I'm back from the university group that has a berth on an asteroid mission. They want a small hopping rover, and the container that carries it there and lets it go. They order two a year: one flies, one stays on the ground for trials.

**On the mother craft**
- Rover and container together: 2.0 kg at most.
- Room: 270 mm wide, 220 mm high, 240 mm out from the craft's face.
- It bolts to four insulating stand-offs, 15 mm tall, with M3 screws on a 63 × 183 mm pattern.
- Launch: 25 g in any direction. Trapped volume over vent area: 50 m at most.
- For release we get 1 A at 5 V. The rover must leave at 0.1 to 0.2 m/s. Anything else that comes loose must clear it and the craft.

**On the asteroid**
- Gravity is about 0.0003 m/s². Hops should reach 0.5 m, but never exceed 100 mm/s, to stay well below escape speed.
- Four research teams share the flight. Each wants its own way of hopping tried, and one must need no electricity.
- It may land any way up, in fine dust.
- Pictures from two opposite sides, ground temperature, and a UHF link to the craft.
- 2 W from sunlight at 1.2 AU, end-on or side-on to the sun, on a 4.6 V supply. The orbit runs from 1.0 to 1.4 AU.
- Nights last 3.8 hours. It must wake by itself, for months.
- The body swings from -55 to +20 °C on an ordinary day, with extremes of -80 and +80 °C.

**Money and shop**
They have €150,000 for each set, parts and labour, without the test campaign. We're a small precision machine shop. Two sets a year will never pay for a mould, and we can't get or sew multilayer space blanket, only plain sheet film.

The designer's answer:

**A rover that weighs a quarter of a millinewton**

I split the 2 kg first: a budget of 0.9 kg for the rover and 0.7 kg for the container, with the rest in hand. On the asteroid the rover presses down with 0.9 × 0.0003 = 0.27 mN. Wheels would have nothing to grip with. A hop of 0.5 m needs √(2 × 0.0003 × 0.5) = 17 mm/s, and the ceiling is 100 mm/s, so I need small, repeatable kicks.

Legs could give them, but they need seals against dust and point the wrong way after half the landings. A mass thrown inside a closed body needs no seals, and pushes through whatever part of the skin touches the ground. I choose that for all four teams.

The body is a regular octagon, 150 mm across flats and 145 mm tall. A round body would waste the rigid solar cells: a 43 mm cell on a 75 mm radius stands 43²/(8 × 75) = 3 mm off at its edges. A square body with the same corner radius has 459 mm of face around it, against 497 mm for the octagon. Flat faces also take stock cells in two sizes, and that keeps the cost down.

Each face is an FR4 circuit board, 0.8 mm thick at the sides and 1.0 mm at the ends, so skin and cell carrier are one piece. There are 68 cells in 34 strings of two, 4.8 V each. End-on is the worst attitude: two large strings at 0.22 A and four small ones at 0.07 A make 0.72 A near the Earth. At 1.2 AU that is 0.5 A. Diodes that drop 0.3 V would leave 4.5 V, too little for the 4.6 V supply. So each string has a blocking switch that loses at most 0.1 V and draws at most 1 µA at night, and the supply gets 0.5 × 4.6 = 2.3 W.

A battery would dislike the cold nights and wear out. Four 25 F capacitors, two in series and two in parallel, store 25 F at 4.6 V. I estimate 0.48 mA asleep, 0.03 of it in the 34 switches; over 3.8 hours that takes 6.6 C, or 0.26 V.

Behind the panels stand two milled aluminium end rings, a deck and sixteen hexagon posts. The three boards sit above the deck under an insulating hood, and the hoppers lie below it. Two cameras look out of opposite faces.

The crossed antenna stands 14 mm above the top. Seven leaning guard pins at each end reach 15 mm, so on flat ground they touch first. The eighth corner stays bare, for a reason that comes with stowing.

**Four ways to throw a mass**

*Eccentric.* A brass half disc of 13.5 mm radius sits directly on a 22 mm coreless motor. Were the shaft level, pointing at a camera face, the rover could only slide or tip when it lies on that face, and 60 g·mm would lift it just 0.37 m from a diagonal one. So the shaft leans 45° between camera face and end, and the unbalance is about 80 g·mm. At 3,000 rpm the body answers with 80 × 314 / 900 = 28 mm/s. On the worst sides, the camera faces and the ends, 0.7 of that points up: 19.5 mm/s, enough for 0.6 m if it leaves the ground at full speed. Even a doubled kick stays at 56 mm/s. The motor is rated at 5 mN·m, and holding the weight level on the bench needs 0.8. Leaning nylon bristles on two faces turn the shaking into a direction when the rover lies on one of them.

*Leaf.* A stainless leaf, 0.4 × 10 mm, carries a 5.2 g brass striker. A cord holds it about 7.7 mm down at 40.3 mm from its root, where it pulls 3.6 N. The root sees 3.6 × 40.3 / 0.267 = 543 MPa, and full-hard 301 strip yields at about 965. A heater melts the cord and the striker hits an anvil. It works once: about 13 mJ drive the striker to 2.2 m/s, and the rover to 5.2 × 2.2 / 900 = 0.013 m/s.

*Magnet.* A 6 mm magnet sits in a sliding bracket, which rests against one of two fixed magnets and is held there with 6 N. A screw drags it past the middle and it flies to the other. A 0.25 mm lead needs only about 3 mN·m with friction of 0.2, and a 6 mm gearmotor gives 12 at the screw through a 3.2:1 pair. The housing is PPSU, because the fixed magnets are also the end-stop contacts and must be insulated from each other. The housing's end walls take the 120 N of a stall.

*Bimetal.* This one needs no electricity once a heater has melted its launch wire. A bowed bimetal strip carries an aluminium bridge of about 8 g on its tips and snaps upward when warm. A motor-driven spring would hop more often, but it isn't free of the supply. I expect the snap at about 65 °C and 11 mm/s from it, to be tested. That heat comes only near the sun, so I add a second strip, held by a small magnet, which tears free at about +10 °C on ordinary days.

**Held at 25 g, then let go**

A tube with a spring behind the rover would be simple, but pins and bristles would drag along 150 mm of wall. I use two half cylinders that open like a shell. Eight 45° ramps grip pads on the rover's ends. The rover goes in only one way round, because a peg in the cover meets a guard pin anywhere but at the bare corner.

A hook holds one edge of the cover and a branched aramid cord the other. Rover and cover push with (0.90 + 0.34) × 25 × 9.81 = 304 N, shared unevenly. I estimate 220 N at the cord. Fourteen disc springs squeezed by 2.4 mm hold it at 300 N. Each branch runs 35 mm along the pull and 60 mm across, so it carries 150 × 69.5 / 35 = 298 N; the eyes are good for 800 N.

When the mother craft melts the cord, a sprung plunger swings the cover open and the hook's pin leaves its slot. The cover should fly off at about 0.5 m/s, ahead of the rover. The rover's own spring pushes with 1.6 N falling to 0.6 N over 12.5 mm. That is 1.1 × 12.5 = 14 mJ, or 0.17 m/s before friction. For launch a jack screw holds the ejector plate with 25 N, against 10 N from its own mass.

**Shapes for a small shop**

With no moulds, nearly everything is milled, turned or laser-cut. Rings and deck are cut from 6061 plate held on tape, with 3.2 mm inner corners for a 6 mm cutter. The guard pins lean by 30°, so each thread gets a spot face cut on an angle plate. The eccentric motor's mount is milled from the side out of bar, as its foot reaches back over the motor at 45°. Only the bristle rails are printed, in PA12, because their sockets lean two ways. The container walls are 0.5 mm sheet, rolled and bonded to milled trays and edge bars. The blankets are 0.3 mm PET film, folded warm.

Cells, motors, camera modules, bimetal strips, gears and plugs are bought.

**Closing it, and opening it again**

The bimetal and leaf units go on the lower ring, then come the lower posts and the deck with the other two hoppers. Upper posts, cameras and boards follow. Each board is plugged in while the frame is open. The hood has slots open at the bottom, so it drops over the leads and, with the top ring away, comes off after four screws. The top ring and the panels close the body.

Side panels lie on peelable silicone, and their leads have loops for lifting a panel 40 mm. In the hoppers only one lead moves, the magnet carrier's ground wire.

**Against the brief**

- Mass, 2.0 kg: met on paper. The budget is 1.6 kg, but my sum of the parts comes nearer 1.77 kg. To be weighed.
- Room: met, 242 × 195 × 215 mm with the stand-offs.
- Mounting: met, four M3 feet at 63 × 183 mm.
- 25 g: to be tested; the cord has 300 N against an estimated 220 N.
- Venting: met for the body. 2.3 litres over 75 mm² is 31 m. The taped hood inside it and the container's taped blankets are to be tested.
- Release supply: met with no margin, the cutter takes 1 A at 5 V. Its cut through the long leads is to be tested.
- Leaving speed: not shown. The spring alone gives 0.15 to 0.17 m/s, but the cord also bends the closed shell by 1.5 mm and stores up to 300 × 1.5 / 2 = 225 mJ, against the spring's 14. The rover's share has to be worked out. The cover's path is to be tested.
- Hop of 0.5 m under 100 mm/s: the ceiling is kept on paper, as a doubled kick of the eccentric unit reaches 56 mm/s at most. The height isn't shown. At 3,000 rpm the worst side, a camera face or an end, gets 0.7 × 80 × 314 / 900 = 19.5 mm/s, or 0.6 m. But the weight outpulls the rover's 0.27 mN from about 20 rpm, so lift-off may come far too early. The motor's speed at that moment has to be worked out.
- Four ways, one without electricity: met after one pulse for the launch wire, with weaknesses. The strong bimetal hop comes only near the sun, and I estimate only about 1 mm/s from the daily one. The leaf's 13 mm/s and the bimetal's 11 lift the rover only 0.28 and 0.2 m. The magnet and its bracket, 1.5 g pulled by at most 6 N over 4.6 mm, give at most √(2 × 0.0276 × 0.0015) / 0.9 = 0.010 m/s, or 0.17 m. The leaf and the bimetal's hot snap push up only with the antenna on top, the magnet not at all on ends and camera faces. Must these three reach 0.5 m too, and from every side?
- Any way up, dust: closed body with screened vents; to be tested.
- Pictures: met, except when the rover lies on a camera face and one lens looks into the ground. Can that picture wait for the next hop? Ground temperature: missed on nine of the ten sides, because the probe can touch the ground only when the rover lies on its camera panel, and to be tested there. Will that one side do for the group? UHF link in every attitude: to be tested.
- 2 W at 1.2 AU: met on paper with cool cells. Behind the blocking switches they give 4.8 - 0.1 = 4.7 V, enough for the 4.6 V supply, and end-on that is 0.5 × 4.6 = 2.3 W. Hot cells lose about 12 mV per kelvin and string, so 8 K over their rating use up the spare 0.1 V. Their warmth at 1.2 AU is to be calculated, then tested. At 1.4 AU it falls to about 1.7 W.
- Night: met on the estimated current, with 4.6 - 0.26 = 4.3 V left for 3.3 V logic. Months of waking: open until the store's ageing is known.
- Temperature: missed at -80 °C, to be tested for ordinary days and at +80 °C. The capacitors are rated from -55 to 85 °C, and the snap strip may lose some of its set. The store needs capacitors proven at -80 °C; their type and size have to be worked out.
- €150,000: not costed; parts and labour must be before release. Stock flat cells, bought modules, film blankets and the absence of moulds serve it.

Two more weak spots. Plain film insulates worse than a multilayer blanket, so the temperatures behind it need a heat balance. And five two-way sockets on the driver board are alike, so only place and lead length tell them apart. They must get different numbers of ways.

**Grounded by the cold**

The model that follows still has the -55 °C capacitors. Finding their replacement holds up its release, and so do the sums still open above and the group's answers.

design.py (build123d, millimetres) builds the pieces and their assembly, and ends with product, the parts list, where each made piece names the folder of its shop programs. Its other words: bodies: what moves as one, the first standing still; joins: how the copies of a body hold; joints: a tree, each at 0 in the pose drawn; after: joints that move first; holds_by: the pair that keeps a setting, or hand, or load; stops: copies that meet at the end of a range; couples: gears, screws, belts and cables; springs: their two ends; cables: drawn only; order: each copy with the way it comes from, and how far; show: about six seconds of the product at work; beside: lies by the product; flexes: a piece that bends as the hinge; bends: pressed aside as the other moves; yearly: how many are made in a year; spec: the ratings, loads, sizes and flows of such a product; drives: what moves each axis. Part 1 of 4:

FILE: design.py
"""MINERVA-II-2: an eight-sided asteroid rover with four hoppers inside, between the halves of its container."""

import math

from build123d import *


# ---------------------------------------------------------------- sizes: body
FLATS, Z_BOTTOM, Z_TOP = 150, 15, 160
SIDE_T, END_T, SIDE_W, SIDE_PLAY = 0.8, 1.0, 61.1, 0.2
FRAME_R = FLATS / 2 - SIDE_T
Z_FOOT, Z_HEAD = Z_BOTTOM + END_T, Z_TOP - END_T
SIDE_H = Z_HEAD - Z_FOOT
CORNER = 22.5
CORNERS = [CORNER + 45 * k for k in range(8)]
PIN_D, PIN_L, PIN_R, PIN_LEAN = 3, 22, 77.5, 30
PIN_SUNK, PIN_THREAD, PIN_TAPPED = 4.9, 4.6, 5.7  # the pins are screwed in to one height
PIN_SPOT_D, PIN_SPOT_DEEP = 4, 1  # each pin's thread starts on a spot face in the end ring, square to its lean
PIN_GRIP = PIN_SUNK - END_T / math.cos(math.radians(PIN_LEAN)) - PIN_SPOT_DEEP
PIN_SLOT, PIN_SLOT_R, BARE_CORNER = (4.4, 3.3), 77.2, 292.5
PAD_L, PAD_W, PAD_H, PAD_BEVEL, PAD_R = 34, 6, 3.5, 3, 71
RAIL_L, RAIL_W, RAIL_T, RAIL_X, RAIL_Y = 54, 5, 2, 27.5, (28.5, 105)
TUFTS, TUFT_PITCH, TUFT_D, TUFT_L, TUFT_LEAN, TUFT_ROOT = 7, 7.7, 1.6, 7.5, 20, 1.2
LENS_Y, LENS_D, LAMP_X, LAMP_WINDOW, PANEL_SCREW_Y = 102, 18, 19.5, 6, 56
LAMP_D, LAMP_L, GLASS = 3, 5.2, (8, 0.8)  # each glass is bonded behind its hole, 2.7 clear of the lamp
VENT_AT, VENT_HOLE, COAX_HOLE = (52, -38.5), 3, 3
END_HOLES, HOLE_SCREEN = [(-52.7, s * 39.5) for s in (-1, 1)], 6
# Five holes in the rear panel, 75 mm2 open through their dust screen, vent the body's 2.3 litres in ascent
SCREEN, SCREEN_T, SCREEN_Y, SCREEN_HOLES, SCREEN_HOLE, SCREEN_PITCH = (50, 11), 0.2, 85, 5, 8, 9.5
LAND_X, LAND_Y = 7, 55.5  # charging lands on the diagonal panels

# Cells as (x, y, turn) on each kind of panel; the rear, the sides' cells and the underside repeat the front
LARGE, SMALL, CELL_T, CELL_GAP, CROP = (43, 32.5), (21.3, 21.3), 0.4, 1.4, 4
TAB_L, TAB_T = 9, 0.3
LARGE_PITCH, SMALL_PITCH = LARGE[1] + CELL_GAP, SMALL[1] + CELL_GAP
QUADRANTS, LENS_KINDS = [(1, 1), (-1, 1), (-1, -1), (1, -1)], ("camera", "rear")
SMALL_BLOCK = [(s * SMALL_PITCH / 2, 16.2 + k * SMALL_PITCH, 0) for k in (0, 1) for s in (-1, 1)]
LARGE_CELLS = {
    **dict.fromkeys(LENS_KINDS, [(4.7, 26 + k * LARGE_PITCH, 0) for k in (0, 1)]),
    "diagonal": [(3.7, 81.4 + k * LARGE_PITCH, 0) for k in (0, 1)],
    "brush": [(0, 81.4 + k * LARGE_PITCH, 0) for k in (0, 1)],
    "end": [(sx * 24, sy * 25.5, sx * 90) for sx, sy in QUADRANTS],
}
SMALL_CELLS = {
    **dict.fromkeys(LENS_KINDS, [(s * SMALL_PITCH / 2, 127.2, 0) for s in (-1, 1)]),
    "diagonal": SMALL_BLOCK,
    "brush": SMALL_BLOCK,
    "end": [cell for sx, sy in QUADRANTS for cell in ((sx * 56.6, sy * 18.4, -sy * 90), (sx * 18.4, sy * 58.2, 90 + sx * 90))],
}
# Each two cells of a list are one string, its minus end first
CELLS = {LARGE: LARGE_CELLS, SMALL: SMALL_CELLS}
# String wires on the outer faces: each runs from a plated hole on a cell's land to another, clear of the frame behind the panel
WIRE_D, DAB_D, DAB_H, DAB_PITCH, END_DAB_PITCH = 1.0, 3.2, 1.5, 18, 10
KINK = [(-3.5, 0), (0, 1.1), (3.5, 0)]  # slack for heat, as (along, aside)
EDGE_WIRE_X, TOP_WIRE_Y = 28.3, 140.5
WIRES = {
    **{kind: [[(-25.1, 132), *[(-25.1 - b, 102 - a) for a, b in KINK], (-25.1, 52)],
              [(25, 122), (25, TOP_WIRE_Y), (-EDGE_WIRE_X, TOP_WIRE_Y), *[(-EDGE_WIRE_X - b, 102 - a) for a, b in KINK], (-EDGE_WIRE_X, 52)],
              [(22, 78.3), (-21, 78.3)],
              [(-24, 10), (-24, 6.3), (EDGE_WIRE_X, 6.3), *[(EDGE_WIRE_X - b, slack + a) for a, b in KINK], (EDGE_WIRE_X, 114)]]
       for kind, slack in zip(LENS_KINDS, (61.5, 40))},
    "diagonal": [[(27, 134.5), *[(10 - a, 134.5 + b) for a, b in KINK], (-25.3, 134.5), *[(-25.3 - b, 76 - a) for a, b in KINK], (-25.3, 8)],
                 [(-18, 61.8), (24.3, 61.8), *[(24.3 + b, 28 - a) for a, b in KINK], (24.3, 3), (-28.4, 3), (-28.4, 9.5)]],
    "brush": [[(22, 134.5), (-22, 134.5)], [(-20, 61.8), (20, 61.8)]],
    "end": [[(sx * x, sy * y) for x, y in way] for sx, sy in QUADRANTS for way in (
        [(5.6, 68), (5.6, 23)],
        [(32.6, 62), (32.6, 49.6), (43.6, 49.6), (43.6, 7)],
        [(63, 32.6), (47.2, 32.6), (47.2, 38), (50, 41.5)] if sx < 0 else [(63, 32.6), (47.2, 32.6)])],
}
# The ejector bears on three pads of the rear panel, which straddle its wires over the deck and the top ring
PUSH_PAD, PUSH_GROOVE, PUSH_PADS = (8, 4, 2.5), (1.5, 1.2), [(-EDGE_WIRE_X, 58, 90), (EDGE_WIRE_X, 58, 90), (0, TOP_WIRE_Y, 0)]
PROBE_AT, PROBE_LEAD_D, LEAD_DAB, LEAD_DABS = (19.8, 84), 2.2, (4.4, 2.8), (-13.5, 8, 15.5)
PROBE_LEAD = [(17.8, 84), (5, 84), (-2.5, 88), (-10, 84), (-20.5, 84)]
SIDE_KINDS = [kind for first in LENS_KINDS for kind in (first, "diagonal", "brush", "diagonal")]
SIDE_PLUG, PROBE_PLUG, END_PLUG = (0, 124), (-15.5, 85.3), (58, 10)
PANEL_WAYS, PROBE_WAYS = 2, 3  # the thermometer's plug has a spare way, so that it and the cells' plug can't be swapped

# Antenna: four ladder arms on insulating feet
ARM_T, ARM_IN, ARM_OUT, ARM_LOW, ARM_HIGH = 0.8, 2.5, 69, 0.5, 14
ARM_SCREWS, ARM_SCREW_Z = (9.5, 25.5, 59.5), 2.6
ARM_WINDOWS = [(11.5, 23.7), (27.3, 57.5), (61, 65)]
FOOT_L, FOOT_W, FOOT_H, TOE_T, TOE_AT = 5, 3.2, 5.2, 2.2, 4.6
FOOT_OFF, FEED_SOCKET = (ARM_T + FOOT_W) / 2, (1.2, 5)
# Each foot as (x, y, turn); it stands behind or to the right of its arm
FEET = [at for s in (1, -1) for r in ARM_SCREWS for at in ((s * r, FOOT_OFF, 90 - s * 90), (FOOT_OFF, s * r, s * 90))]
TOE_HOLES = [(x + TOE_AT * math.cos(math.radians(a)), y + TOE_AT * math.sin(math.radians(a))) for x, y, a in FEET]

# ---------------------------------------------------------------- sizes: frame
RING_T, RIM_W, SPOKE_W, SPOKE_T, MOUNT_R = 6, 2.5, 9, 3, (24, 54)
MOUNT_HOLES = [(-MOUNT_R[0], 0), (MOUNT_R[0], 0), (0, MOUNT_R[0]), (0, MOUNT_R[1])]  # bimetal stand, leaf block
POST_R, POST_AF, STUD_L, POST_THREAD = 68, 5, 9, 7
Z_DECK, DECK_T, DECK_HUB, DECK_HOLE_R, DECK_RIB = 70, 4, 43, 39, 8
Z_SPOKE, Z_DECK_TOP = Z_FOOT + SPOKE_T, Z_DECK + DECK_T
LOWER_POST_L, UPPER_POST_L = Z_DECK - Z_FOOT - RING_T, Z_HEAD - RING_T - Z_DECK_TOP

# Board stack and cameras
BOARD_FLATS, BOARD_T, SPACER_R, SPACER_LOW, SPACER_HIGH, SPACER_TOP = 96, 1.6, 44, 8, 14, 30
Z_BOARD = {name: Z_DECK_TOP + SPACER_LOW + k * (SPACER_HIGH + BOARD_T) for k, name in enumerate(("processor", "driver", "power"))}
SPACER_ANGLES = CORNERS[::2]
PLUG_R, PLUG_H, PLUG_OUT, PLUG_UPRIGHT = 44, 4.25, 5.5, 7.3
# Sockets as reference: (side of the octagon, place along that side, ways); one way is the coaxial socket. None lies behind a camera.
# On the power board only the ten panel inputs are alike: the drives' supply, the logic's supply and the separation switch each have
# their own number of ways, and the two supply leads have it at both ends
DRIVE_SOCKET, LOGIC_SOCKET = (6, 9, 4), (6, -10, 5)
SOCKETS = {
    "power": {**{f"J{k + 1}": (k, 0, 2) if k % 4 else (k + 1, -10, 2) for k in range(8)},
              "J9": (2, 10, 2), "J10": (2, -10, 2), "J11": DRIVE_SOCKET, "J12": LOGIC_SOCKET, "J13": (3, 10, 3)},
    "driver": {"J1": DRIVE_SOCKET, "J2": (2, 0, 12), "J3": (3, 0, 2), "J4": (7, -10, 2), "J5": (7, 8, 3), "J6": (5, 0, 2), "J7": (1, 0, 2), "J8": (0, -10, 2)},
    "processor": {"J1": LOGIC_SOCKET, "J2": (2, 0, 12), "J3": (0, 0, 4), "J4": (4, 0, 4), "J5": (0, -10, 2), "J6": (0, 10, 2),
                  "J7": (4, -10, 2), "J8": (4, 10, 2), "J9": (5, 9, 1)},
}
STORE_D, STORE_H, STORE_PITCH = 16, 25, 20
# The insulation round the stack is a hood, which goes on over the plugged leads and lifts off again after four screws
SLEEVE_R, SLEEVE_SEAM, SLEEVE_TOP = 50.8, 0.5, Z_BOARD["power"] + BOARD_T + SPACER_TOP
REED, REED_AT = (14, 3, 3), (20, 71.5)  # the separation switch, on the deck behind the rear panel
CAMERA_W, CAMERA_DEEP, CAMERA_HOLES, CAMERA_R = 26, 10, 21, 68
HOLDER_T, HOLDER_FOOT, HOLDER_STEM, HOLDER_HEAD, HOLDER_HOLE = 1.5, 12, 22, (48, 28), (7, 8.5)
HOLDER_LENS_Z = Z_FOOT + LENS_Y - Z_DECK_TOP
COLLAR_D, COLLAR_L = 22, FRAME_R - CAMERA_R

# ---------------------------------------------------------------- sizes: bimetal hopper (z = 0 at the strip's tips)
Z_SNAP, SNAP_TRAVEL, SNAP_CLAMPED = 44.5, 2.7, 0.3
STRIP_L, STRIP_W, STRIP_T, STRIP_BOW, STRIP_SET, PILLAR_W, PILLAR_THREAD = 59, 10, 0.5, 1.3, 1.0, 5, 4
STRIP_FREE = (STRIP_L - PILLAR_W) / 2
STRIP_R = STRIP_FREE ** 2 / (2 * STRIP_BOW)
STRIP_SWEEP = math.degrees((STRIP_FREE - STRIP_T / 2) / STRIP_R)
# The notches lie where the bowed strip's round tips end. The strip comes 0.2 too long, and is lapped until the finished bridge bows it
# from STRIP_SET to STRIP_BOW at 20 C. So fitted, it is still squeezed when the bridge is warm, and snaps at about 65 C
NOTCH_ROOT = PILLAR_W / 2 + STRIP_R * math.sin(math.radians(STRIP_SWEEP)) + STRIP_T / 2
BRIDGE_W, BRIDGE_TOP, BRIDGE_UNDER, BRIDGE_LOW, NOTCH_R = 11.4, 8.3, 3.5, -3.6, 0.8
BRIDGE_HOLES, KEEPER_X, KEEPER_Z, KEEPER_D = [(25.2, 4.8), (30.3, 3.3)], 27.9, (-2.3, 2.4), 0.5
KEEPER_Y, KEEPER_R, KEEPER_GAP, KEEPER_HOLE, BRIDGE_HOLE = 6.25, 0.75, 0.6, 1.2, 2
BRIDGE_WINDOW, BRIDGE_WINDOW_X = (15.5, 8), 12.8
KEEPER_RUNS = [z + 0.2 for z in KEEPER_Z]
BASE_FRONT, BASE_BACK, BASE_HOLE = 6.75, 8.75, (20.5, -4.9)
LUG_H, GUSSET_X, GUSSET_Z, TIE_HOLE, DOWEL_HOLE = 2.5, 16, (-6.3, -2.7), 1.5, 1.05
PAD_Z, PILLAR_TOP, TIE_Z = BRIDGE_LOW - SNAP_CLAMPED, STRIP_BOW - STRIP_T / 2, -6
LATCH_Z, LATCH_Y, LATCH_T, LATCH_W, LATCH_ROOT, LATCH_TIP, LATCH_MASS_D = -13.5, 1.8, 0.5, 8.6, -26.5, 30.1, 6.5
LATCH_SCREW_X, LATCH_DOWEL, LATCH_MAGNET_X, LATCH_STOP_X, LATCH_STOP_L = -30.4, (-29, 2.9), 26.5, 32, 7.7
# The latch strip is flat at -20 C, the middle of a day's swing, and is drawn so. Through the shim's floor the magnet holds 0.55 N,
# which the strip overcomes at +10 C; on its shim at -90 C and on its stop at +80 C it stays under 200 MPa
LATCH_MAGNET, LATCH_GAP, LATCH_HOLE, SHIM_D, SHIM_H, SLEEVE = (3, 1), 0.4, 7.05, 7.6, 2, (3, 2.1)
LATCH_MASS_L = BASE_FRONT - SHIM_H - LATCH_Y
LATCH_SWING = math.degrees((LATCH_Y - LATCH_T - BASE_FRONT + LATCH_STOP_L) / (LATCH_TIP - LATCH_ROOT))
STAND_T, STAND_W, STAND_H, STAND_FOOT, STAND_NOTCH = 3, 56, 25, 16, (22, 12)

# Leaf hopper (x = 0 at the leaf's root)
LEAF_ROOT_R, LEAF_Z, LEAF_T, LEAF_W, LEAF_L, LEAF_TAIL, LEAF_BEND_R = 20, 10, 0.4, 10, 42, 11, 2
LEAF_RISE, LEAF_SWING, LEAF_FREE, LEAF_SCREWS, LEAF_CORD_AT = 5, 8, 11, (-9, -4.8), 40.3
CORD_HOLE, KNOT_HOLE = 1, 2.5
STRIKER, STRIKER_AT, STRIKER_HOLE_Y, STRIKER_THREAD = (9, 10, 7), 33.5, 2.6, 4.2
ANVIL_BAR, ANVIL_POST, ANVIL_NOSE, ANVIL_TOP = 4, (45, 49), 26, 33

# Eccentric hopper
MOTOR_D, MOTOR_L, MOTOR_PILOT, MOTOR_CIRCLE, SHAFT_D, SHAFT_L, SHAFT_FLAT = 22, 24.2, 7, 12, 2, 11.6, 0.8
# The shaft leans 45 degrees, outward and down, so that on every side of the rover at least 0.7 of the kick points up
MOTOR_Y, MOTOR_DROP, MOTOR_TURN, MOUNT_T, MOUNT_FOOT, MOUNT_HOLE = 41, 25, -135, 2.5, 8.2, (7.5, 12.2)
WEIGHT_R, WEIGHT_T, WEIGHT_HUB, WEIGHT_Z = 13.5, 6, 4.5, 5

BOX_X, BOX_W, BOX_H, LID_T, LID_PLAY, BOX_R = (-14, 10), 21.5, 7.9, 0.75, 0.05, 43.5
GEARMOTOR_D, GEARMOTOR_L, GEAR_Z, GEARMOTOR_Y = 6, 21.4, 4.3, 3.75
SHOULDER_T, SHOULDER_HOLE, PINION_AT = 0.6, 4, 0.7
MODULE, PINION_TEETH, WHEEL_TEETH, SHIFT, WHEEL_T, BACKLASH = 0.25, 10, 32, 0.4, 1.5, 0.04
SCREW_Y = GEARMOTOR_Y + MODULE * (PINION_TEETH + WHEEL_TEETH) / 2
LEAD, SCREW_FROM, SCREW_STUD, SCREW_JOURNAL, SCREW_THREAD, SEAT_D, JOURNAL_D = 0.25, -16.2, 2.6, 7.1, 22.2, 2.03, 1.6
# The housing's end walls take the screw's thrust, 120 N and 17 MPa at a stall: one way from its collar, the other from a washer and
# a nut, which is set to the end float and bonded
SCREW_FLOAT, SCREW_COLLAR, THRUST_WASHER, THRUST_NUT = 0.15, (3.6, 0.6), (4, 1.7, 0.3), (JOURNAL_D, 3.2, 1.3)
COLLAR_AT = BOX_X[1] + SCREW_FLOAT / 3 - SCREW_FROM
SCREW_SEAT = COLLAR_AT + SCREW_COLLAR[1]
SCREW_L = SCREW_SEAT + WHEEL_T + 0.3
MAGNET_Y, MAGNET_Z, MAGNET_D, FIXED_D, FIXED_T = 17, 4, 6, 7, 2
MAGNET_STROKE, JAW_GAP, JAW_T, LUG_PLAY, LUG_L, NUT_L = 10, 7.4, 0.6, 4, 2, 7
CARRIER_L, JAW_PLAY = JAW_GAP + 2 * JAW_T, JAW_GAP - MAGNET_D
POLE_LEFT = -10.6
POLE_RIGHT = POLE_LEFT + MAGNET_STROKE + MAGNET_D + 2 * JAW_T
CHANNEL_Y, CHANNEL_Z, BAY_X, BAY_Y, BAY_Z = (12.3, 20.1), (0.9, 7.1), (-9.4, 5.4), 7.3, 2.1
NUT_X = POLE_LEFT + (CARRIER_L + LUG_PLAY) / 2
# The nut draws the magnet 0.4 past the midpoint; on the way back it first takes up the play of lug and jaws
PAST_MIDDLE = 0.4
NUT_TRAVEL, NUT_BACK = MAGNET_STROKE / 2 + PAST_MIDDLE, LUG_PLAY + JAW_PLAY - MAGNET_STROKE / 2 + PAST_MIDDLE
LEAD_HOLE, LEAD_SLOT_W, LEAD_SLOT_Y, GROUND_HOLE = 1, 1.5, 13.1, (0.8, 0.9)
LEAD_SLOT_X = (POLE_LEFT + CARRIER_L / 2, POLE_RIGHT - CARRIER_L / 2)
BOX_HOLES = [(-12.4, 11.5), (8.4, 11.5)]

# ---------------------------------------------------------------- sizes: container (each half opens toward its -y)
SHELL_R, WALL_T, TRAY_T, TRAY_SKIN, TRAY_EDGE = 89, 0.5, 5, 1, 5
JAMB_W, JAMB_D, JAMB_HOLE = 5, 8, 3  # across the rim, back from it, and from the rim to the threads in the outer face
FILM_T, FILM_BEND, FILM_CORNER, FLAP_H, FLAP_SHORT = 0.3, 1.5, 4, 13, 4
BLANKET_H, BLANKET_LAP = 193.3, 1  # the base's blanket stands off by the lap at each end, and the cover's lips slide inside it
Z_FLOOR, INNER_H = FILM_T + TRAY_T, 178
Z_ROOF = Z_FLOOR + INNER_H
WALL_H, Z_MIDDLE = INNER_H + 2 * TRAY_T, Z_FLOOR + INNER_H / 2
JAMB_X, CORD_Z, TOOLING_HOLE = SHELL_R + WALL_T + JAMB_W / 2, 60, (16, 3, 2)
# Shut, the halves bear on the rover alone. Of the gap between the jambs on the cord's side, the cord's pull takes 1.5,
# and 0.3 of error in the rover's height 0.85 more
JAMB_GAP = 3
# Four feet, tapped M3, are bolted to the mother craft's insulating stand-offs, which are 15 high
FEET_X, FEET_Y, FEET_W, FEET_THREAD, FEET_FILLET, FEET_ROOM = (0, -63), 103, 10, 8, 4.5, 6.5
# The hook's pin lies in a slot of the black jamb that is open outward, and holds the cover shut. After 40 degrees of swing the hook's
# tails have levered it out, and the cover flies off 22 to 28 degrees away from the mother craft
HOOK_H, HOOK_TAIL, HOOK_SCREWS, HINGE_OUT, HINGE_BACK, HINGE_PIN, HINGE_PLAY = 18, 4, (-5, 5), 3, 1, 2, 0.2
HOOK_T, HOOK_REACH = HINGE_OUT + JAMB_W / 2, JAMB_GAP + HINGE_BACK
CATCH_H, CATCH_OUT, CATCH_SLOT, CATCH_LIP, CATCH_LEAD = 10, 4.5, 2.1, 2, 0.3
CATCH_Y, CATCH_HALF = HINGE_BACK - JAMB_D / 2, CATCH_SLOT / 2 + CATCH_LIP
GUIDE_PIN, GUIDE_PIN_OUT, PIN_SEAT, PIN_WAY = (2.5, 22), 15, 2.6, 3.8
# Release bracket, behind the bright jamb. As the cover shuts, its guide pin cocks a plunger there: 9.2 N falling to 3.3 N swing the
# cover open at 4.2 rad/s, ahead of the rover
BRACKET_H, BRACKET_T, BRACKET_L, BRACKET_SEAT, BRACKET_SCREWS = 14, 2, 80, 30, (-4.5, 4.5)
BRACKET_FACE = JAMB_W / 2 + BRACKET_T
PLUNGER_D, PLUNGER_L, PLUNGER_BORE, KICK_STROKE = 4.4, 6, 4.5, 9
KICK_D, KICK_WIRE, KICK_COILS, KICK_L, KICK_FREE = 4, 0.5, 19, 24, 29
KICK_MOST = KICK_STROKE + JAMB_GAP / 2  # should the jambs meet
KICK_NOSE = (3, JAMB_D + KICK_MOST - GUIDE_PIN_OUT)
KICK_STEM = (2.8, KICK_L - KICK_MOST)  # it guides the spring, and meets the bore's point before the spring is solid
KICK_END = KICK_MOST + 0.3 * (PLUNGER_BORE - KICK_STEM[0])
# The branched cord is made up and proof-loaded on the bench, with a potted eye at each end, and is changed with three screws. Its tail is
# laid into the cutter's slot and screwed to the draw bolt, let out by 7; the nut then squeezes the disc springs by 2.4:
# 300 N, against 220 N in the worst direction of 25 g
CORD_D, CORD_OUT, CUTTER, CUTTER_AT, CUTTER_SLOT, ANCHOR_T, RELIEF_D = 1, 9.5, (7, 10), 43, 1.5, 4, 3
EYE_D, EYE_T, EYE_SLEEVE, TAIL_L = 6, 3.5, (2.2, 11), 42
DRAW_D, DRAW_L, DRAW_PLAIN, DRAW_HEAD, DRAW_COLLAR, DRAW_HOLE = 5, 29, 11, (12, 12), 3, 7.5
DRAW_FLAT = CORD_OUT - BRACKET_FACE - 0.2
DISCS, DISC, DRAW_WASHER, DRAW_NUT = 14, (10, 5.2, 0.5, 0.75), (10, 5.3, 1), (DRAW_D, 8, 4.7, 6.2)
CUTTER_HOLE, GROMMET = (152, 58), (5.9, 3.3, 3)
# Blanket outlines, the lip that closes each across the opening, and the cut-back of the near edge as (depth, z)
BASE_WRAP, BASE_LIP = [(99.5, 0.5), (87, 47), (56, 82), (13, 98), (-121, 104), (-142, -25)], [(-109, -30), (-94, 1)]
COVER_WRAP, COVER_LIP = [(-99, 2), (-84, 50), (-56, 77), (-5, 94), (49, 89), (74, 58), (97, 6.5)], [(88, -9), (-88, -9)]
BASE_CUT, COVER_CUT = [(0, 14), (16, 60), (11, 135), (0, 180)], [(0, 14), (18, 42), (24, 122), (11, 116), (0, 180)]
BASE_ENDS, COVER_ENDS, BACK_FACE, SIDE_FACE = (-BLANKET_LAP, BLANKET_H + BLANKET_LAP), (0, BLANKET_H), 3, 4
PORT_ANGLE, PORT_Z, PORT, PORT_WINDOW, PORT_SCREWS = 62, 134, (9, 30), (2, 5.5, 16.5), (-11, 11)
LINER_L, LINER_AT, LINER_BUTTONS = 122, 68, (13, 72, 125)
# Cutter and draw bolt are reached through a hatch in the blanket's side, under a taped flap, and the nut through a window in its back
HATCH, HATCH_AT, HATCH_LAP, NUT_WINDOW = (50, 32), 39, 6, 16
# Blanket fasteners as (angle, z): buttons outside the walls and flat backs inside the cover's; on the floors, backs as (radius, angle)
BASE_BUTTONS, COVER_BUTTONS = [(7.5, 118), (11, 108), (11, 73), (7.5, 65)], [(155, 109), (157, 45), (164, 38)]
WALL_BACKS, BASE_BACKS, COVER_BACKS = [(6, 162), (6, 31), (87, 48)], [(69, 63), (69, 117)], [(62.5, 45), (62.5, 135)]
SADDLE_R, SADDLE_L, SADDLE_H, SADDLE_HOLES, SADDLE_ANGLES = (66, 82), 38, 13, (70, 78), (45, 135)
SADDLE_RELIEF, SADDLE_CORNER = 0.3, 10  # the cut corners let the guard pins by
SADDLE_GRIP = JAMB_GAP / 2 * math.sin(math.radians(SADDLE_ANGLES[0]))
SADDLE_RIM = PAD_R + PAD_W / 2 - SADDLE_GRIP
# The rover is stowed antenna down, its rear camera toward the ejector. Its bare corner then lies where the cover's saddles swing,
# and a peg there meets a guard pin if it is put in any other way
STOWED = Pos(0, -JAMB_GAP / 2, Z_FLOOR + SADDLE_H + PAD_H + Z_TOP) * Rot(0, 180, 0)
KEY_R, KEY_ANGLE, KEY, KEY_PILOT = 82, BARE_CORNER - 180, (6, 10), 3
PATCH, BAND_W, BAND_Z, BAND_ANGLE, EDGE_TAPE, SILL = (52, 32), 6, 105, 164, (5.5, 28), (176, 6)
SILL_SLOT, SILL_SLOTS, LIP_TAB, LIP_TABS = (9, 1.5), (-58, 52), (10, 2.5), (-65.5, 31)
# Under each floor's patch lies a knotted tie of the blanket, and a third is taped to the base's wall, as (angle, z)
TIE, TIE_W, TIE_KNOT, TIE_H, WALL_TIE, WALL_TIE_AT = [(-20, 1), (3, 1), (9, -6), (23, -5)], 3, 8, 1.2, (14, 24), (166, 145)
PLATE, PLATE_T, PLATE_Y, PLATE_Z = (72, 88), 2, 63.5, 66
PLATE_MAGNET, PLATE_MAGNET_DEEP = (-REED_AT[0] - 6, PLATE[1] / 2 - 5.5), 1.5  # it faces one end of the stowed rover's reed switch
GUIDE_W, GUIDE_Y, GUIDE_H, GUIDE_HOLES = 14, (79, 88), 106, (81.2, 86)
GUIDE_BORE_L, GUIDE_NOSE = 22, (9, 25)  # long enough not to lock when the rover's edge pushes the plate in
STEM_D, STEM_Z, STEM_HEAD = 4, 8, (6, 1.5)  # dry-lubricated, one above and one below the spring
# The spring pushes at the height of the rover's centre of mass, 1.6 N falling to 0.6 N, and sends it off at about 0.15 m/s
SPRING_D, SPRING_WIRE, SPRING_COILS, SPRING_SEAT, SPRING_POCKET, SPRING_FREE, SPRING_UP = 6.5, 0.4, 12, 1, 7.5, 29, 30
STEMS_UP = [SPRING_UP + s * STEM_Z for s in (-1, 1)]
PLATE_GAP, EJECT_STROKE = GUIDE_Y[0] - PLATE_Y - PLATE_T, FLATS / 2 - JAMB_GAP / 2 + PUSH_PAD[2] - PLATE_Y
STEM_L, SPRING_L = PLATE_GAP + GUIDE_BORE_L, SPRING_SEAT + PLATE_GAP + SPRING_POCKET
# With the rover stowed, a jack screw in the guide is run up to the plate and half a turn on: 25 N hold the plate on the push pads,
# against 10 N at 25 g
JACK, JACK_Z, JACK_HOLE = (3, 10), 72, 4
NOSE_Z = [PLATE_Z + SPRING_UP + s * GUIDE_NOSE[1] / 2 for s in (-1, 1)]
YOKE_AT, YOKE_R, YOKE_ARM = (97, -32, Z_MIDDLE), 8.5, (2.2, 12)
TERMINAL_ANGLE, TERMINAL_R, TERMINAL_Z, TERMINAL = 135, 78, 77, (24, 86)

PITCH = {1.6: 0.35, 2: 0.4, 2.5: 0.45, 3: 0.5, 5: 0.8}
CLEAR = {1.6: 1.8, 2: 2.2, 2.5: 2.7, 3: 3.2}
M2_DEPTH, M2_DEEP = 5, 6
UP = (Align.CENTER, Align.CENTER, Align.MIN)
DOWN = (Align.CENTER, Align.CENTER, Align.MAX)


# ---------------------------------------------------------------- features
def polar(r, angle):
    return Vector(r * math.cos(math.radians(angle)), r * math.sin(math.radians(angle)))


def octagon(apothem, mode=Mode.ADD):
    RegularPolygon(apothem, 8, major_radius=False, rotation=CORNER, mode=mode)


def span(x0, x1, y0, y1, radius=0, mode=Mode.ADD):
    """A rectangle between limits."""
    with Locations(((x0 + x1) / 2, (y0 + y1) / 2)):
        if radius:
            RectangleRounded(x1 - x0, y1 - y0, radius, mode=mode)
        else:
            Rectangle(x1 - x0, y1 - y0, mode=mode)


def figure(points, mode=Mode.ADD):
    """A polygon through the points, whichever way round they run."""
    turn = sum(a[0] * b[1] - a[1] * b[0] for a, b in zip(points, points[1:] + points[:1]))
    Polygon(*(points if turn > 0 else points[::-1]), align=None, mode=mode)


def drilled(d, depth, point=False):
    Cylinder(d / 2, depth, align=DOWN, mode=Mode.SUBTRACT)
    if point:
        with Locations((0, 0, -depth)):
            Cone(0, d / 2, 0.3 * d, align=DOWN, mode=Mode.SUBTRACT)


def tapped(size, depth):
    """A blind thread, with the tap drill three pitches deeper."""
    drilled(size, depth)
    drilled(size - PITCH[size], depth + 3 * PITCH[size])


def countersunk(size, depth):
    CounterSinkHole(CLEAR[size] / 2, 1.12 * size + 0.1, depth, counter_sink_angle=90)


def inset(points, by):
    """An open polyline moved toward the origin's side, with mitred corners."""
    points = [Vector(p) for p in points]
    normals = [Vector(a.Y - b.Y, b.X - a.X).normalized() for a, b in zip(points, points[1:])]
    normals = [n if n.dot(p) < 0 else -n for n, p in zip(normals, points)]
    return [tuple(p + (a + b) * (by / (1 + a.dot(b))))[:2] for p, a, b in zip(points, normals[:1] + normals, normals + normals[-1:])]


def folded(plane, outer, inner, t, r):
    """The section of a bent sheet between two polylines, with inside radius r."""
    with BuildSketch(plane) as section:
        with BuildLine():
            FilletPolyline(*outer, radius=r + t)
            FilletPolyline(*inner, radius=r)
            Line(outer[0], inner[0])
            Line(outer[-1], inner[-1])
        make_face()
    return section.sketch


def arc_sheet(inner, t, angle):
    """The section of a sheet rolled about the origin, even about +y."""
    with BuildSketch() as section:
        with BuildLine():
            a, b = (CenterArc((0, 0), r, 90 - angle / 2, angle) for r in (inner, inner + t))
            Line(a @ 0, b @ 0)
            Line(a @ 1, b @ 1)
        make_face()
    return section.sketch


def gear(teeth, shift):
    """Involute teeth of 20 degrees, the first on +x."""
    pitch, pressure = MODULE * teeth / 2, math.radians(20)
    base, tip, root = pitch * math.cos(pressure), pitch + MODULE * (1 + shift), pitch - MODULE * (1.25 - shift)
    involute = lambda r: math.tan(math.acos(min(base / r, 1))) - math.acos(min(base / r, 1))
    half = lambda r: math.degrees((MODULE * (math.pi / 2 + 2 * shift * math.tan(pressure)) - BACKLASH) / (2 * pitch) + involute(pitch) - involute(r))
    radii = (root, (root + tip) / 2, tip)
    with BuildSketch() as sketch:
        with BuildLine():
            for at in (360 * k / teeth for k in range(teeth)):
                for side in (-1, 1):
                    ThreePointArc(*(polar(r, at + side * half(r)) for r in radii))
                Line(polar(tip, at - half(tip)), polar(tip, at + half(tip)))
                Line(polar(root, at + half(root)), polar(root, at + 360 / teeth - half(root)))
        make_face()
    return sketch.sketch


def pin_axis(angle):
    """A guard pin's seat, seen from the outer face of an end ring."""
    return Rot(0, 0, angle) * Pos(PIN_R, 0, END_T) * Rot(0, PIN_LEAN, 0) * Pos(0, 0, -PIN_SUNK)


def tuft_axes(hand):
    lean = math.tan(math.radians(TUFT_LEAN))
    return [Location(Plane(((k - (TUFTS - 1) / 2) * TUFT_PITCH, 0, TUFT_ROOT), z_dir=(lean, hand * lean, 1))) for k in range(TUFTS)]


def fingers(size, cell, pole):
    """Where a cell's tabs are soldered to their lands, as (x, y, turn); pole is -1 or 1."""
    x, y, turn = cell
    out = pole * (size[1] + CELL_GAP) / 2
    spots = [(s * size[0] / 4, out, 0) for s in (-1, 1)] if size == LARGE else [(out, 0, 90)]
    return [(*tuple(Vector(x, y) + Vector(u, v).rotate(Axis.Z, turn))[:2], turn + a) for u, v, a in spots]


def rear_tabs(kind):
    """On the side panels only a string's plus end has them: within a string, one cell's front tab runs under the next."""
    return [spot for size, cells in CELLS.items() for cell in (cells[kind] if kind == "end" else cells[kind][1::2]) for spot in fingers(size, cell, 1)]


# ---------------------------------------------------------------- panels and what sits on them
def make_side_panel(kind):
    """A circuit board that carries cells on lands outside, and their blocking switches and plug inside."""
    with BuildPart() as panel:
        with BuildSketch():
            span(-SIDE_W / 2, SIDE_W / 2, SIDE_PLAY, SIDE_H - SIDE_PLAY)
            if kind in LENS_KINDS:
                with Locations((0, LENS_Y)):
                    Circle(LENS_D / 2 + 0.2, mode=Mode.SUBTRACT)
                with Locations((-LAMP_X, LENS_Y), (LAMP_X, LENS_Y)):
                    Circle(LAMP_WINDOW / 2, mode=Mode.SUBTRACT)
            if kind == "rear":
                with Locations((0, SCREEN_Y)), GridLocations(SCREEN_PITCH, 0, SCREEN_HOLES, 1):
                    Circle(SCREEN_HOLE / 2, mode=Mode.SUBTRACT)
            if kind == "diagonal":
                with Locations((0, PANEL_SCREW_Y)):
                    Circle(CLEAR[2] / 2, mode=Mode.SUBTRACT)
        extrude(amount=SIDE_T)
    return panel.part


def make_camera_panel():
    return make_side_panel("camera")


def make_rear_panel():
    return make_side_panel("rear")


def make_diagonal_panel():
    return make_side_panel("diagonal")


def make_brush_panel():
    return make_side_panel("brush")


def make_end_panel():
    with BuildPart() as panel:
        with BuildSketch():
            octagon(FLATS / 2)
            with PolarLocations(PIN_SLOT_R, 8, CORNER):
                SlotOverall(*PIN_SLOT, mode=Mode.SUBTRACT)
            with Locations(*TOE_HOLES):
                Circle(CLEAR[1.6] / 2, mode=Mode.SUBTRACT)
            with Locations(VENT_AT, *END_HOLES):
                Circle(VENT_HOLE / 2, mode=Mode.SUBTRACT)
            Circle(COAX_HOLE / 2, mode=Mode.SUBTRACT)
        extrude(amount=END_T)
    return panel.part


def make_cell(size):
    """A glazed solar cell with one cropped corner."""
    x, y = size[0] / 2, size[1] / 2
    with BuildPart() as cell:
        with BuildSketch():
            figure([(CROP - x, -y), (x, -y), (x, y), (-x, y), (-x, CROP - y)])
        extrude(amount=CELL_T)
    return cell.part


def make_cell_tab(size):
    """The silver interconnector of a cell's front, its minus, with the bypass diode in the cropped corner."""
    x, y = size[0] / 2, size[1] / 2
    with BuildPart() as tab:
        with BuildSketch():
            figure([(-x, -y), (CROP - x, -y), (-x, CROP - y)])
            if size == LARGE:
                span(-x, x, -y - 0.4, -y)
            else:
                span(-x - 0.4, -x, -y, y)
            for u, v, turn in fingers(size, (0, 0, 0), -1):
                with Locations((u, v)):
                    Rectangle(TAB_L, CELL_GAP, rotation=turn)
        extrude(amount=TAB_T)
    return tab.part


def make_rear_tab():
    """What shows of an interconnector from a cell's back, its plus."""
    with BuildPart() as tab:
        Box(TAB_L, CELL_GAP, TAB_T, align=UP)
    return tab.part


def make_dab(d, height, wire):
    """A drop of silicone over a wire that runs along x."""
    with BuildPart() as dab:
        Cone(d / 2, d / 2 - 0.6, height, align=UP)
        Box(2 * d, wire + 0.1, wire + 0.1, align=UP, mode=Mode.SUBTRACT)
    return dab.part


def make_push_pad():
    """It stands 1.0 above the dabs; a wire runs along x in its groove."""
    with BuildPart() as pad:
        Box(*PUSH_PAD, align=UP)
        Box(PUSH_PAD[0], *PUSH_GROOVE, align=UP, mode=Mode.SUBTRACT)
    return pad.part


def make_hole_screen():
    with BuildPart() as screen:
        Cylinder(HOLE_SCREEN / 2, SCREEN_T, align=DOWN)
    return screen.part


def make_pin():
    """Threaded M3 at its root."""
    with BuildPart() as pin:
        Cylinder(PIN_D / 2, PIN_L - PIN_D / 2, align=UP)
        chamfer(pin.edges().sort_by(Axis.Z)[0], 0.3)
        with Locations((0, 0, PIN_L - PIN_D / 2)):
            Sphere(PIN_D / 2)
    return pin.part


def make_seat_pad():
    """Its bevel, on +y, seats in a saddle of the container."""
    with BuildPart() as pad:
        Box(PAD_L, PAD_W, PAD_H, align=UP)
        chamfer(pad.edges().filter_by(Axis.X).group_by(Axis.Z)[-1].sort_by(Axis.Y)[-1], PAD_BEVEL)
    return pad.part


def make_left_brush_rail():
    with BuildPart() as rail:
        with BuildSketch():
            RectangleRounded(RAIL_L, RAIL_W, 1.5)
        extrude(amount=RAIL_T)
        with Locations(*tuft_axes(1)):
            Cylinder(1.7, 2.6, align=UP)
            with Locations((0, 0, 4)):
                drilled(TUFT_D + 0.2, 4)
    return rail.part


def make_right_brush_rail():
    with BuildPart() as rail:
        add(mirror(make_left_brush_rail(), Plane.XZ, mode=Mode.PRIVATE))
    return rail.part


def make_tuft():
    with BuildPart() as tuft:
        Cylinder(TUFT_D / 2, TUFT_L, align=UP)
    return tuft.part


def make_thermometer():
    with BuildPart() as probe:
        with BuildSketch():
            span(-2, 2, -2, 13, 1.5)
            span(-0.6, 0.6, 12, 21)
            span(-1.3, 1.3, 20, 29, 1)
        extrude(amount=2.4)
    return probe.part


def make_vent():
    with BuildPart() as vent:
        Cylinder(2.5, 1.2, align=UP)
        fillet(vent.edges().sort_by(Axis.Z)[-1], 0.8)
        Cylinder(VENT_HOLE / 2 - 0.05, END_T, align=DOWN)
    return vent.part


def make_lamp_window():
    with BuildPart() as window:
        Cylinder(GLASS[0] / 2, GLASS[1], align=DOWN)
    return window.part


def make_antenna_arm():
    """Flat, with y up from the top panel."""
    with BuildPart() as arm:
        with BuildSketch():
            figure([(ARM_IN, ARM_LOW), (ARM_OUT, ARM_LOW), (ARM_OUT, 5), (ARM_OUT - 3, ARM_HIGH), (ARM_IN, ARM_HIGH)])
            for x0, x1 in ARM_WINDOWS:
                span(x0, x1, 5.3, 10, 1, Mode.SUBTRACT)
            with Locations(*[(9 + 5.3 * k, 11.7) for k in range(11)], *[(x, 3.4) for x in (14.8, 20.1, 31.5, 36.8, 42.1, 47.4, 52.7, 64.6)]):
                SlotOverall(4.2, 1.2, mode=Mode.SUBTRACT)
            with Locations(*[(x, ARM_SCREW_Z) for x in ARM_SCREWS]):
                Circle(CLEAR[1.6] / 2, mode=Mode.SUBTRACT)
        extrude(amount=ARM_T)
    return arm.part


def make_antenna_foot():
    with BuildPart() as foot:
        with BuildSketch(Plane.XZ):
            span(-FOOT_L / 2, FOOT_L / 2, 0, FOOT_H)
            span(0, TOE_AT + 2, 0, TOE_T)
            with Locations((0, ARM_SCREW_Z)):
                Circle(1.6 / 2, mode=Mode.SUBTRACT)
        extrude(amount=FOOT_W / 2, both=True)
        with Locations((TOE_AT, 0, TOE_T)):
            drilled(CLEAR[1.6], TOE_T)
    return foot.part


def make_antenna_feed():
    with BuildPart() as feed:
        Box(2 * ARM_IN, 2 * ARM_IN, ARM_HIGH, align=UP)
        with Locations(Rot(180, 0, 0)):  # the coax is soldered in here
            drilled(*FEED_SOCKET)
    return feed.part


# ---------------------------------------------------------------- frame
def make_end_ring():
    """z = 0 is the face under the end panel."""
    with BuildPart() as ring:
        with BuildSketch():
            octagon(FRAME_R)
        extrude(amount=-RING_T)
        with BuildSketch(Plane.XY.offset(-SPOKE_T)) as recess:
            octagon(FRAME_R - RIM_W)
            with PolarLocations(POST_R + 8, 8, CORNER):
                SlotCenterToCenter(16, 9, mode=Mode.SUBTRACT)
            fillet([v for v in recess.vertices() if Vector(v).length > FRAME_R - RIM_W], 3.2)
        extrude(amount=SPOKE_T - RING_T, mode=Mode.SUBTRACT)
        with BuildSketch() as windows:
            add(recess.sketch_local)
            Rectangle(FLATS, SPOKE_W, mode=Mode.SUBTRACT)
            Rectangle(SPOKE_W, FLATS, mode=Mode.SUBTRACT)
            fillet([v for v in windows.vertices() if min(abs(v.X), abs(v.Y)) < SPOKE_W], 3.2)
        extrude(amount=-SPOKE_T, mode=Mode.SUBTRACT)
        drilled(COAX_HOLE, RING_T)
        with PolarLocations(POST_R, 8, CORNER):
            countersunk(2.5, RING_T)
        with Locations(*MOUNT_HOLES):
            countersunk(2, SPOKE_T)
        with Locations(*TOE_HOLES):
            drilled(1.6, SPOKE_T)
        with Locations(*[pin_axis(a) * Pos(0, 0, PIN_GRIP) for a in CORNERS]):
            Cylinder(PIN_SPOT_D / 2, PIN_SUNK, align=UP, mode=Mode.SUBTRACT)
        with Locations(*[pin_axis(a) * Pos(0, 0, PIN_SUNK) for a in CORNERS]):
            drilled(PIN_D, PIN_TAPPED)
            drilled(PIN_D - PITCH[PIN_D], PIN_TAPPED + 1.5 * PITCH[PIN_D])
    return ring.part


def deck_holes():
    """The deck's upright holes as (x, y), by what they carry."""
    return {
        "posts": [tuple(polar(POST_R, a))[:2] for a in CORNERS],
        "spacers": [tuple(polar(SPACER_R, a))[:2] for a in SPACER_ANGLES],
        "cameras": [(sx * HOLDER_HOLE[0], sy * (CAMERA_R - HOLDER_HOLE[1])) for sx, sy in QUADRANTS],
        "motor": [(s * MOUNT_HOLE[0], MOTOR_Y + MOUNT_HOLE[1]) for s in (-1, 1)],
        "magnet": [(x, -BOX_R - y) for x, y in BOX_HOLES],
    }


def panel_screw_seats():
    """The deck's four radial threads, each looking outward."""
    return [Rot(0, 0, a) * Pos(FRAME_R, 0, Z_FOOT + PANEL_SCREW_Y - Z_DECK) * Rot(0, 90, 0) for a in (45, 135, 225, 315)]


def make_deck():
    with BuildPart() as deck:
        with BuildSketch():
            octagon(FRAME_R)
            Circle(DECK_HOLE_R, mode=Mode.SUBTRACT)
        extrude(amount=DECK_T)
        with BuildSketch() as windows:
            octagon(FRAME_R - RIM_W)
            octagon(DECK_HUB, Mode.SUBTRACT)
            with PolarLocations(FRAME_R, 8, CORNER):
                Rectangle(FRAME_R, DECK_RIB, mode=Mode.SUBTRACT)
            for s in (1, -1):
                figure([(0, 0), *(tuple(polar(FLATS, s * 90 + a))[:2] for a in (-CORNER, CORNER))], Mode.SUBTRACT)
            fillet(windows.vertices(), 3.2)
            with PolarLocations(FRAME_R, 4, 45):
                SlotCenterToCenter(12, 6, mode=Mode.SUBTRACT)
            lugs = [v for v in windows.vertices() if abs(abs(v.X) - abs(v.Y)) < 6 and Vector(v).length > FRAME_R - RIM_W]
            fillet(lugs, 3.2)
        extrude(amount=DECK_T, mode=Mode.SUBTRACT)
        for use, d in (("posts", CLEAR[2.5]), ("spacers", 2.5), ("cameras", 2), ("motor", CLEAR[2]), ("magnet", 1.6)):
            with Locations(*[(x, y, DECK_T) for x, y in deck_holes()[use]]):
                drilled(d, DECK_T)
        with Locations(*panel_screw_seats()):
            tapped(2, M2_DEPTH)
    return deck.part


def hex_post(length, flats):
    with BuildSketch() as section:
        RegularPolygon(flats / 2, 6, major_radius=False)
    extrude(section.sketch, amount=length)

def make_lower_post():
    with BuildPart() as post:
        hex_post(LOWER_POST_L, POST_AF)
        with Locations((0, 0, LOWER_POST_L)):
            Cylinder(2.5 / 2, STUD_L, align=UP)
        chamfer(post.edges().sort_by(Axis.Z)[-1], 0.3)
        with Locations(Rot(180, 0, 0)):
            tapped(2.5, POST_THREAD)
    return post.part


def make_upper_post():
    with BuildPart() as post:
        hex_post(UPPER_POST_L, POST_AF)
        with Locations(Rot(180, 0, 0), Pos(0, 0, UPPER_POST_L)):
            tapped(2.5, POST_THREAD)
    return post.part


# ---------------------------------------------------------------- electronics
def make_stack_board():
    with BuildPart() as board:
        with BuildSketch():
            octagon(BOARD_FLATS / 2)
            with Locations(*deck_holes()["spacers"]):
                Circle(CLEAR[2.5] / 2, mode=Mode.SUBTRACT)
        extrude(amount=BOARD_T)
    return board.part


def make_processor_board():
    return make_stack_board()


def make_driver_board():
    return make_stack_board()


def make_power_board():
    return make_stack_board()


def make_spacer(length, stud):
    with BuildPart() as spacer:
        hex_post(length, 4)
        Cylinder(2.5 / 2, stud, align=DOWN)
        with Locations((0, 0, length)):
            drilled(2.5, 5.5)
    return spacer.part


def make_plug(ways):
    """A JST GH side-entry socket with its latched plug; the lead leaves toward -y."""
    half = (3.25 + 1.25 * ways) / 2
    with BuildPart() as plug:
        with BuildSketch():
            span(-half, half, -2.45, 1.6)
        extrude(amount=PLUG_H)
        with BuildSketch(Plane.XY.offset(0.6)):
            span(0.6 - half, half - 0.6, -PLUG_OUT, 0)
        extrude(amount=PLUG_H - 1.2)
    return plug.part


def make_panel_plug(ways):
    """A JST GH top-entry socket with its latched plug."""
    with BuildPart() as plug:
        Box(3.25 + 1.25 * ways, 4.25, PLUG_H, align=UP)
        Box(2 + 1.25 * ways, 3, PLUG_UPRIGHT, align=UP)
    return plug.part


def make_coax_plug():
    with BuildPart() as plug:
        Box(3, 3, 1, align=UP)
        with BuildSketch(Plane.XY.offset(1)):
            span(-1.1, 1.1, -PLUG_OUT, 1.1)
        extrude(amount=2.2)
    return plug.part


def make_capacitor():
    with BuildPart() as can:
        Cylinder(STORE_D / 2, STORE_H, align=UP)
        fillet(can.edges().sort_by(Axis.Z)[-1], 1)
    return can.part


def socket(board, reference):
    side, along, _ = SOCKETS[board][reference]
    return Rot(0, 0, 45 * side) * Pos(along, -PLUG_R, Z_BOARD[board] + BOARD_T)


def stack_sleeve():
    """The outline, heights and slots of the insulation round the boards. Each lead's slot is open below, and is taped shut when the hood is on."""
    corners = [polar(SLEEVE_R / math.cos(math.radians(CORNER)), 45 * k - 90 - CORNER) for k in range(9)]
    for end, inner in ((0, 1), (8, 7)):
        corners[end] += (corners[inner] - corners[end]).normalized() * SLEEVE_SEAM
    outline, windows = [tuple(p)[:2] for p in corners], []
    for board in SOCKETS:
        for reference, (side, _, ways) in SOCKETS[board].items():
            x, z, _ = wrap_face(outline, side).to_local_coords(socket(board, reference).position)
            half = 0.8 + 0.625 * ways
            windows.append((side, x - half, x + half, Z_DECK, z + PLUG_H + 0.4))
    return outline, (Z_DECK_TOP + FILM_T, SLEEVE_TOP), windows


def make_stack_sleeve():
    return make_wrap(*stack_sleeve())


def stack_end(hole):
    with BuildPart() as end:
        with BuildSketch():
            octagon(SLEEVE_R)
            with Locations(*deck_holes()["spacers"]):
                Circle(hole / 2, mode=Mode.SUBTRACT)
        extrude(amount=FILM_T)
    return end.part


def make_stack_disc():
    """It lies on the deck, round the spacers, and the hood stands on it."""
    return stack_end(5)


def make_stack_lid():
    """It is taped to the sleeve, and screwed to the top spacers."""
    return stack_end(CLEAR[2.5])


def camera_holes():
    return [(sx * CAMERA_HOLES / 2, sy * CAMERA_HOLES / 2) for sx, sy in QUADRANTS]


def make_camera():
    nose = FLATS / 2 - CAMERA_R + HOLDER_T
    with BuildPart() as camera:
        with BuildSketch():
            RectangleRounded(CAMERA_W, CAMERA_W, 2)
        extrude(amount=-CAMERA_DEEP)
        with BuildSketch(Plane.XZ):
            with BuildLine():
                Polyline((0, nose - 0.6), (0, 0), (LENS_D / 2, 0), (LENS_D / 2, nose), (6.5, nose), (6, nose - 0.8), (4.5, nose - 0.8), (3.5, nose - 1.6))
                RadiusArc((3.5, nose - 1.6), (0, nose - 0.6), -6.5)
            make_face()
        revolve(axis=Axis.Z)
        with Locations(*camera_holes()):
            drilled(2, 5)
    return camera.part


def make_camera_holder():
    t, (w, h) = HOLDER_T, HOLDER_HEAD
    top = HOLDER_LENS_Z + h / 2
    with BuildPart() as holder:
        extrude(folded(Plane.YZ, [(HOLDER_FOOT, 0), (0, 0), (0, top)], [(HOLDER_FOOT, t), (t, t), (t, top)], t, t), amount=HOLDER_STEM / 2, both=True)
        with BuildSketch(Plane.XZ):
            span(-w / 2, w / 2, top - h, top, 3)
        extrude(amount=-t)
        with Locations(Plane.XZ), Locations((0, HOLDER_LENS_Z)):
            drilled(LENS_D + 0.3, t)
            with Locations(*camera_holes()):
                drilled(CLEAR[2], t)
            with Locations((-LAMP_X, 0), (LAMP_X, 0)):
                drilled(LAMP_D + 0.2, t)
        with Locations(*[(s * HOLDER_HOLE[0], HOLDER_HOLE[1], t) for s in (-1, 1)]):
            drilled(CLEAR[2], t)
    return holder.part


def make_lamp():
    with BuildPart() as lamp:
        Cylinder(LAMP_D / 2, LAMP_L, align=UP)
        fillet(lamp.edges().sort_by(Axis.Z)[-1], LAMP_D / 2 - 0.05)
        Cylinder(LAMP_D / 2 + 0.4, 1, align=UP)
        Box(3, 0.5, 4, align=DOWN)
    return lamp.part


def make_cutter():
    """A ceramic block whose heater wire melts the cord in its bore."""
    with BuildPart() as cutter:
        Box(8, 3.5, 3, align=UP)
        with Locations((0, 0, 3)):
            drilled(0.8, 3)
    return cutter.part


# ---------------------------------------------------------------- bimetal hopper
def make_bimetal_stand():
    t, back = STAND_T, BASE_BACK + STAND_T
    with BuildPart() as stand:
        section = folded(Plane.YZ, [(back - STAND_FOOT, 0), (back, 0), (back, STAND_H)], [(back - STAND_FOOT, t), (BASE_BACK, t), (BASE_BACK, STAND_H)], t, t)
        extrude(section, amount=STAND_W / 2, both=True)
        with BuildSketch(Plane.XZ.offset(-BASE_BACK)):
            span(-STAND_NOTCH[0] / 2, STAND_NOTCH[0] / 2, STAND_H - STAND_NOTCH[1], 2 * STAND_H, 3)
            with Locations(*[(s * BASE_HOLE[0], Z_SNAP + BASE_HOLE[1] - Z_SPOKE) for s in (-1, 1)]):
                Circle(3 / 2)
        extrude(amount=-t, mode=Mode.SUBTRACT)
        with Locations((-MOUNT_R[0], 0, t), (MOUNT_R[0], 0, t)):
            drilled(2, t)
    return stand.part


def latch_dowels():
    return [(LATCH_DOWEL[0], LATCH_Z + s * LATCH_DOWEL[1]) for s in (-1, 1)]


def make_bimetal_base():
    back, front = Plane.XZ.offset(-BASE_BACK), Plane.XZ.offset(-BASE_FRONT)
    ear_x, ear_z = BASE_HOLE
    with BuildPart() as base:
        with BuildSketch(back) as arch:
            figure([(-31.3, PAD_Z), (-34, -12), (-34, -19), (-25, -19), (-15, -7.5), (15.5, -7.5), (20.3, -11), (20.3, -16), (23.5, -19),
                    (31, -19), (34.5, -16), (34.5, -11), (30.5, PAD_Z)])
            fillet([v for v in arch.vertices() if v.Y < PAD_Z - 1], 3)
            span(-ear_x, ear_x, -7.5, ear_z + 3.3)
            with Locations((-ear_x, ear_z), (ear_x, ear_z)):
                Circle(3.3)
        extrude(amount=BASE_BACK - BASE_FRONT)
        with BuildSketch(back):  # the latch's clamping block
            add(arch.sketch_local)
            span(-40, LATCH_ROOT, -20, 0, mode=Mode.INTERSECT)
        extrude(amount=BASE_BACK - LATCH_Y)
        with BuildSketch(back):  # stop pads under the hooks
            add(arch.sketch_local)
            span(-40, 40, PAD_Z - 2.5, PAD_Z, mode=Mode.INTERSECT)
            span(LATCH_ROOT, -LATCH_ROOT, -20, 0, mode=Mode.SUBTRACT)
        extrude(amount=BASE_BACK)
        with BuildSketch(front):  # guard lug beside the magnet
            span(20.5, 22.3, -15, -12, 0.5)
        extrude(amount=LUG_H)
        with BuildSketch(back) as pillar:
            span(-PILLAR_W / 2, PILLAR_W / 2, -8.3, PILLAR_TOP)
            fillet(pillar.vertices().group_by(Axis.Y)[0], 1.5)
        extrude(amount=BASE_BACK + BRIDGE_W / 2)
        with BuildSketch(Plane.XY.offset(GUSSET_Z[0])):  # gussets
            figure([(-GUSSET_X, BASE_FRONT), (-PILLAR_W / 2, 0), (PILLAR_W / 2, 0), (GUSSET_X, BASE_FRONT)])
        extrude(amount=GUSSET_Z[1] - GUSSET_Z[0])
        with Locations((0, 0, PILLAR_TOP)):
            tapped(2, PILLAR_THREAD)
        with Locations(Plane.XZ.offset(BRIDGE_W / 2)):
            for d, places in ((TIE_HOLE, [(0, TIE_Z)]), (CLEAR[3], [(-ear_x, ear_z), (ear_x, ear_z)]), (LATCH_HOLE, [(LATCH_MAGNET_X, LATCH_Z)]),
                              (2, [(LATCH_STOP_X, LATCH_Z)]), (2.5, [(LATCH_SCREW_X, LATCH_Z)]), (DOWEL_HOLE, latch_dowels())):
                with Locations(*places):
                    drilled(d, BASE_BACK + BRIDGE_W / 2)
    return base.part


def make_bridge():
    """The moving mass. The notches' roots are round"""
    root = NOTCH_ROOT - NOTCH_R
    upper, lower = (Vector(root, 0) + polar(NOTCH_R, a) for a in (72, -74))
    with BuildPart() as bridge:
        with BuildSketch(Plane.XZ):
            with BuildLine():
                Polyline(upper, (20.6, BRIDGE_UNDER), (0, BRIDGE_UNDER), (0, BRIDGE_TOP), (22.8, BRIDGE_TOP), (33.5, 4.7), (33.5, 0.2),
                         (30.4, BRIDGE_LOW), (26, BRIDGE_LOW), (26, -1.5), lower)
                ThreePointArc(lower, (root + NOTCH_R, 0), upper)
            make_face()
            with Locations(*BRIDGE_HOLES):
                Circle(BRIDGE_HOLE / 2, mode=Mode.SUBTRACT)
            with Locations(*[(KEEPER_X, z) for z in KEEPER_Z]):
                Circle(KEEPER_HOLE / 2, mode=Mode.SUBTRACT)
        extrude(amount=BRIDGE_W / 2, both=True)
        mirror(about=Plane.YZ)
        with BuildSketch(Plane.XY.offset(BRIDGE_TOP)):
            Circle(BRIDGE_WINDOW[1] / 2)
            with Locations((-BRIDGE_WINDOW_X, 0), (BRIDGE_WINDOW_X, 0)):
                SlotOverall(*BRIDGE_WINDOW)
        extrude(amount=BRIDGE_UNDER - BRIDGE_TOP, mode=Mode.SUBTRACT)
    return bridge.part


def make_snap_strip():
    """As the bridge bows it; free, its bow is STRIP_SET. The layer that grows more with heat is the lower one."""
    with BuildPart() as strip:
        with BuildSketch(Plane.XZ):
            with BuildLine():
                upper, lower = (CenterArc((PILLAR_W / 2, STRIP_BOW - STRIP_R), STRIP_R + s * STRIP_T / 2, 90 - STRIP_SWEEP, STRIP_SWEEP) for s in (1, -1))
                TangentArc(upper @ 0, lower @ 0, tangent=-(upper % 0))
                Polyline(upper @ 1, (0, PILLAR_TOP + STRIP_T), (0, PILLAR_TOP), lower @ 1)
            make_face()
        extrude(amount=STRIP_W / 2, both=True)
        mirror(about=Plane.YZ)
        with Locations((0, 0, STRIP_BOW + STRIP_T)):
            drilled(CLEAR[2], 2 * STRIP_T)
    return strip.part
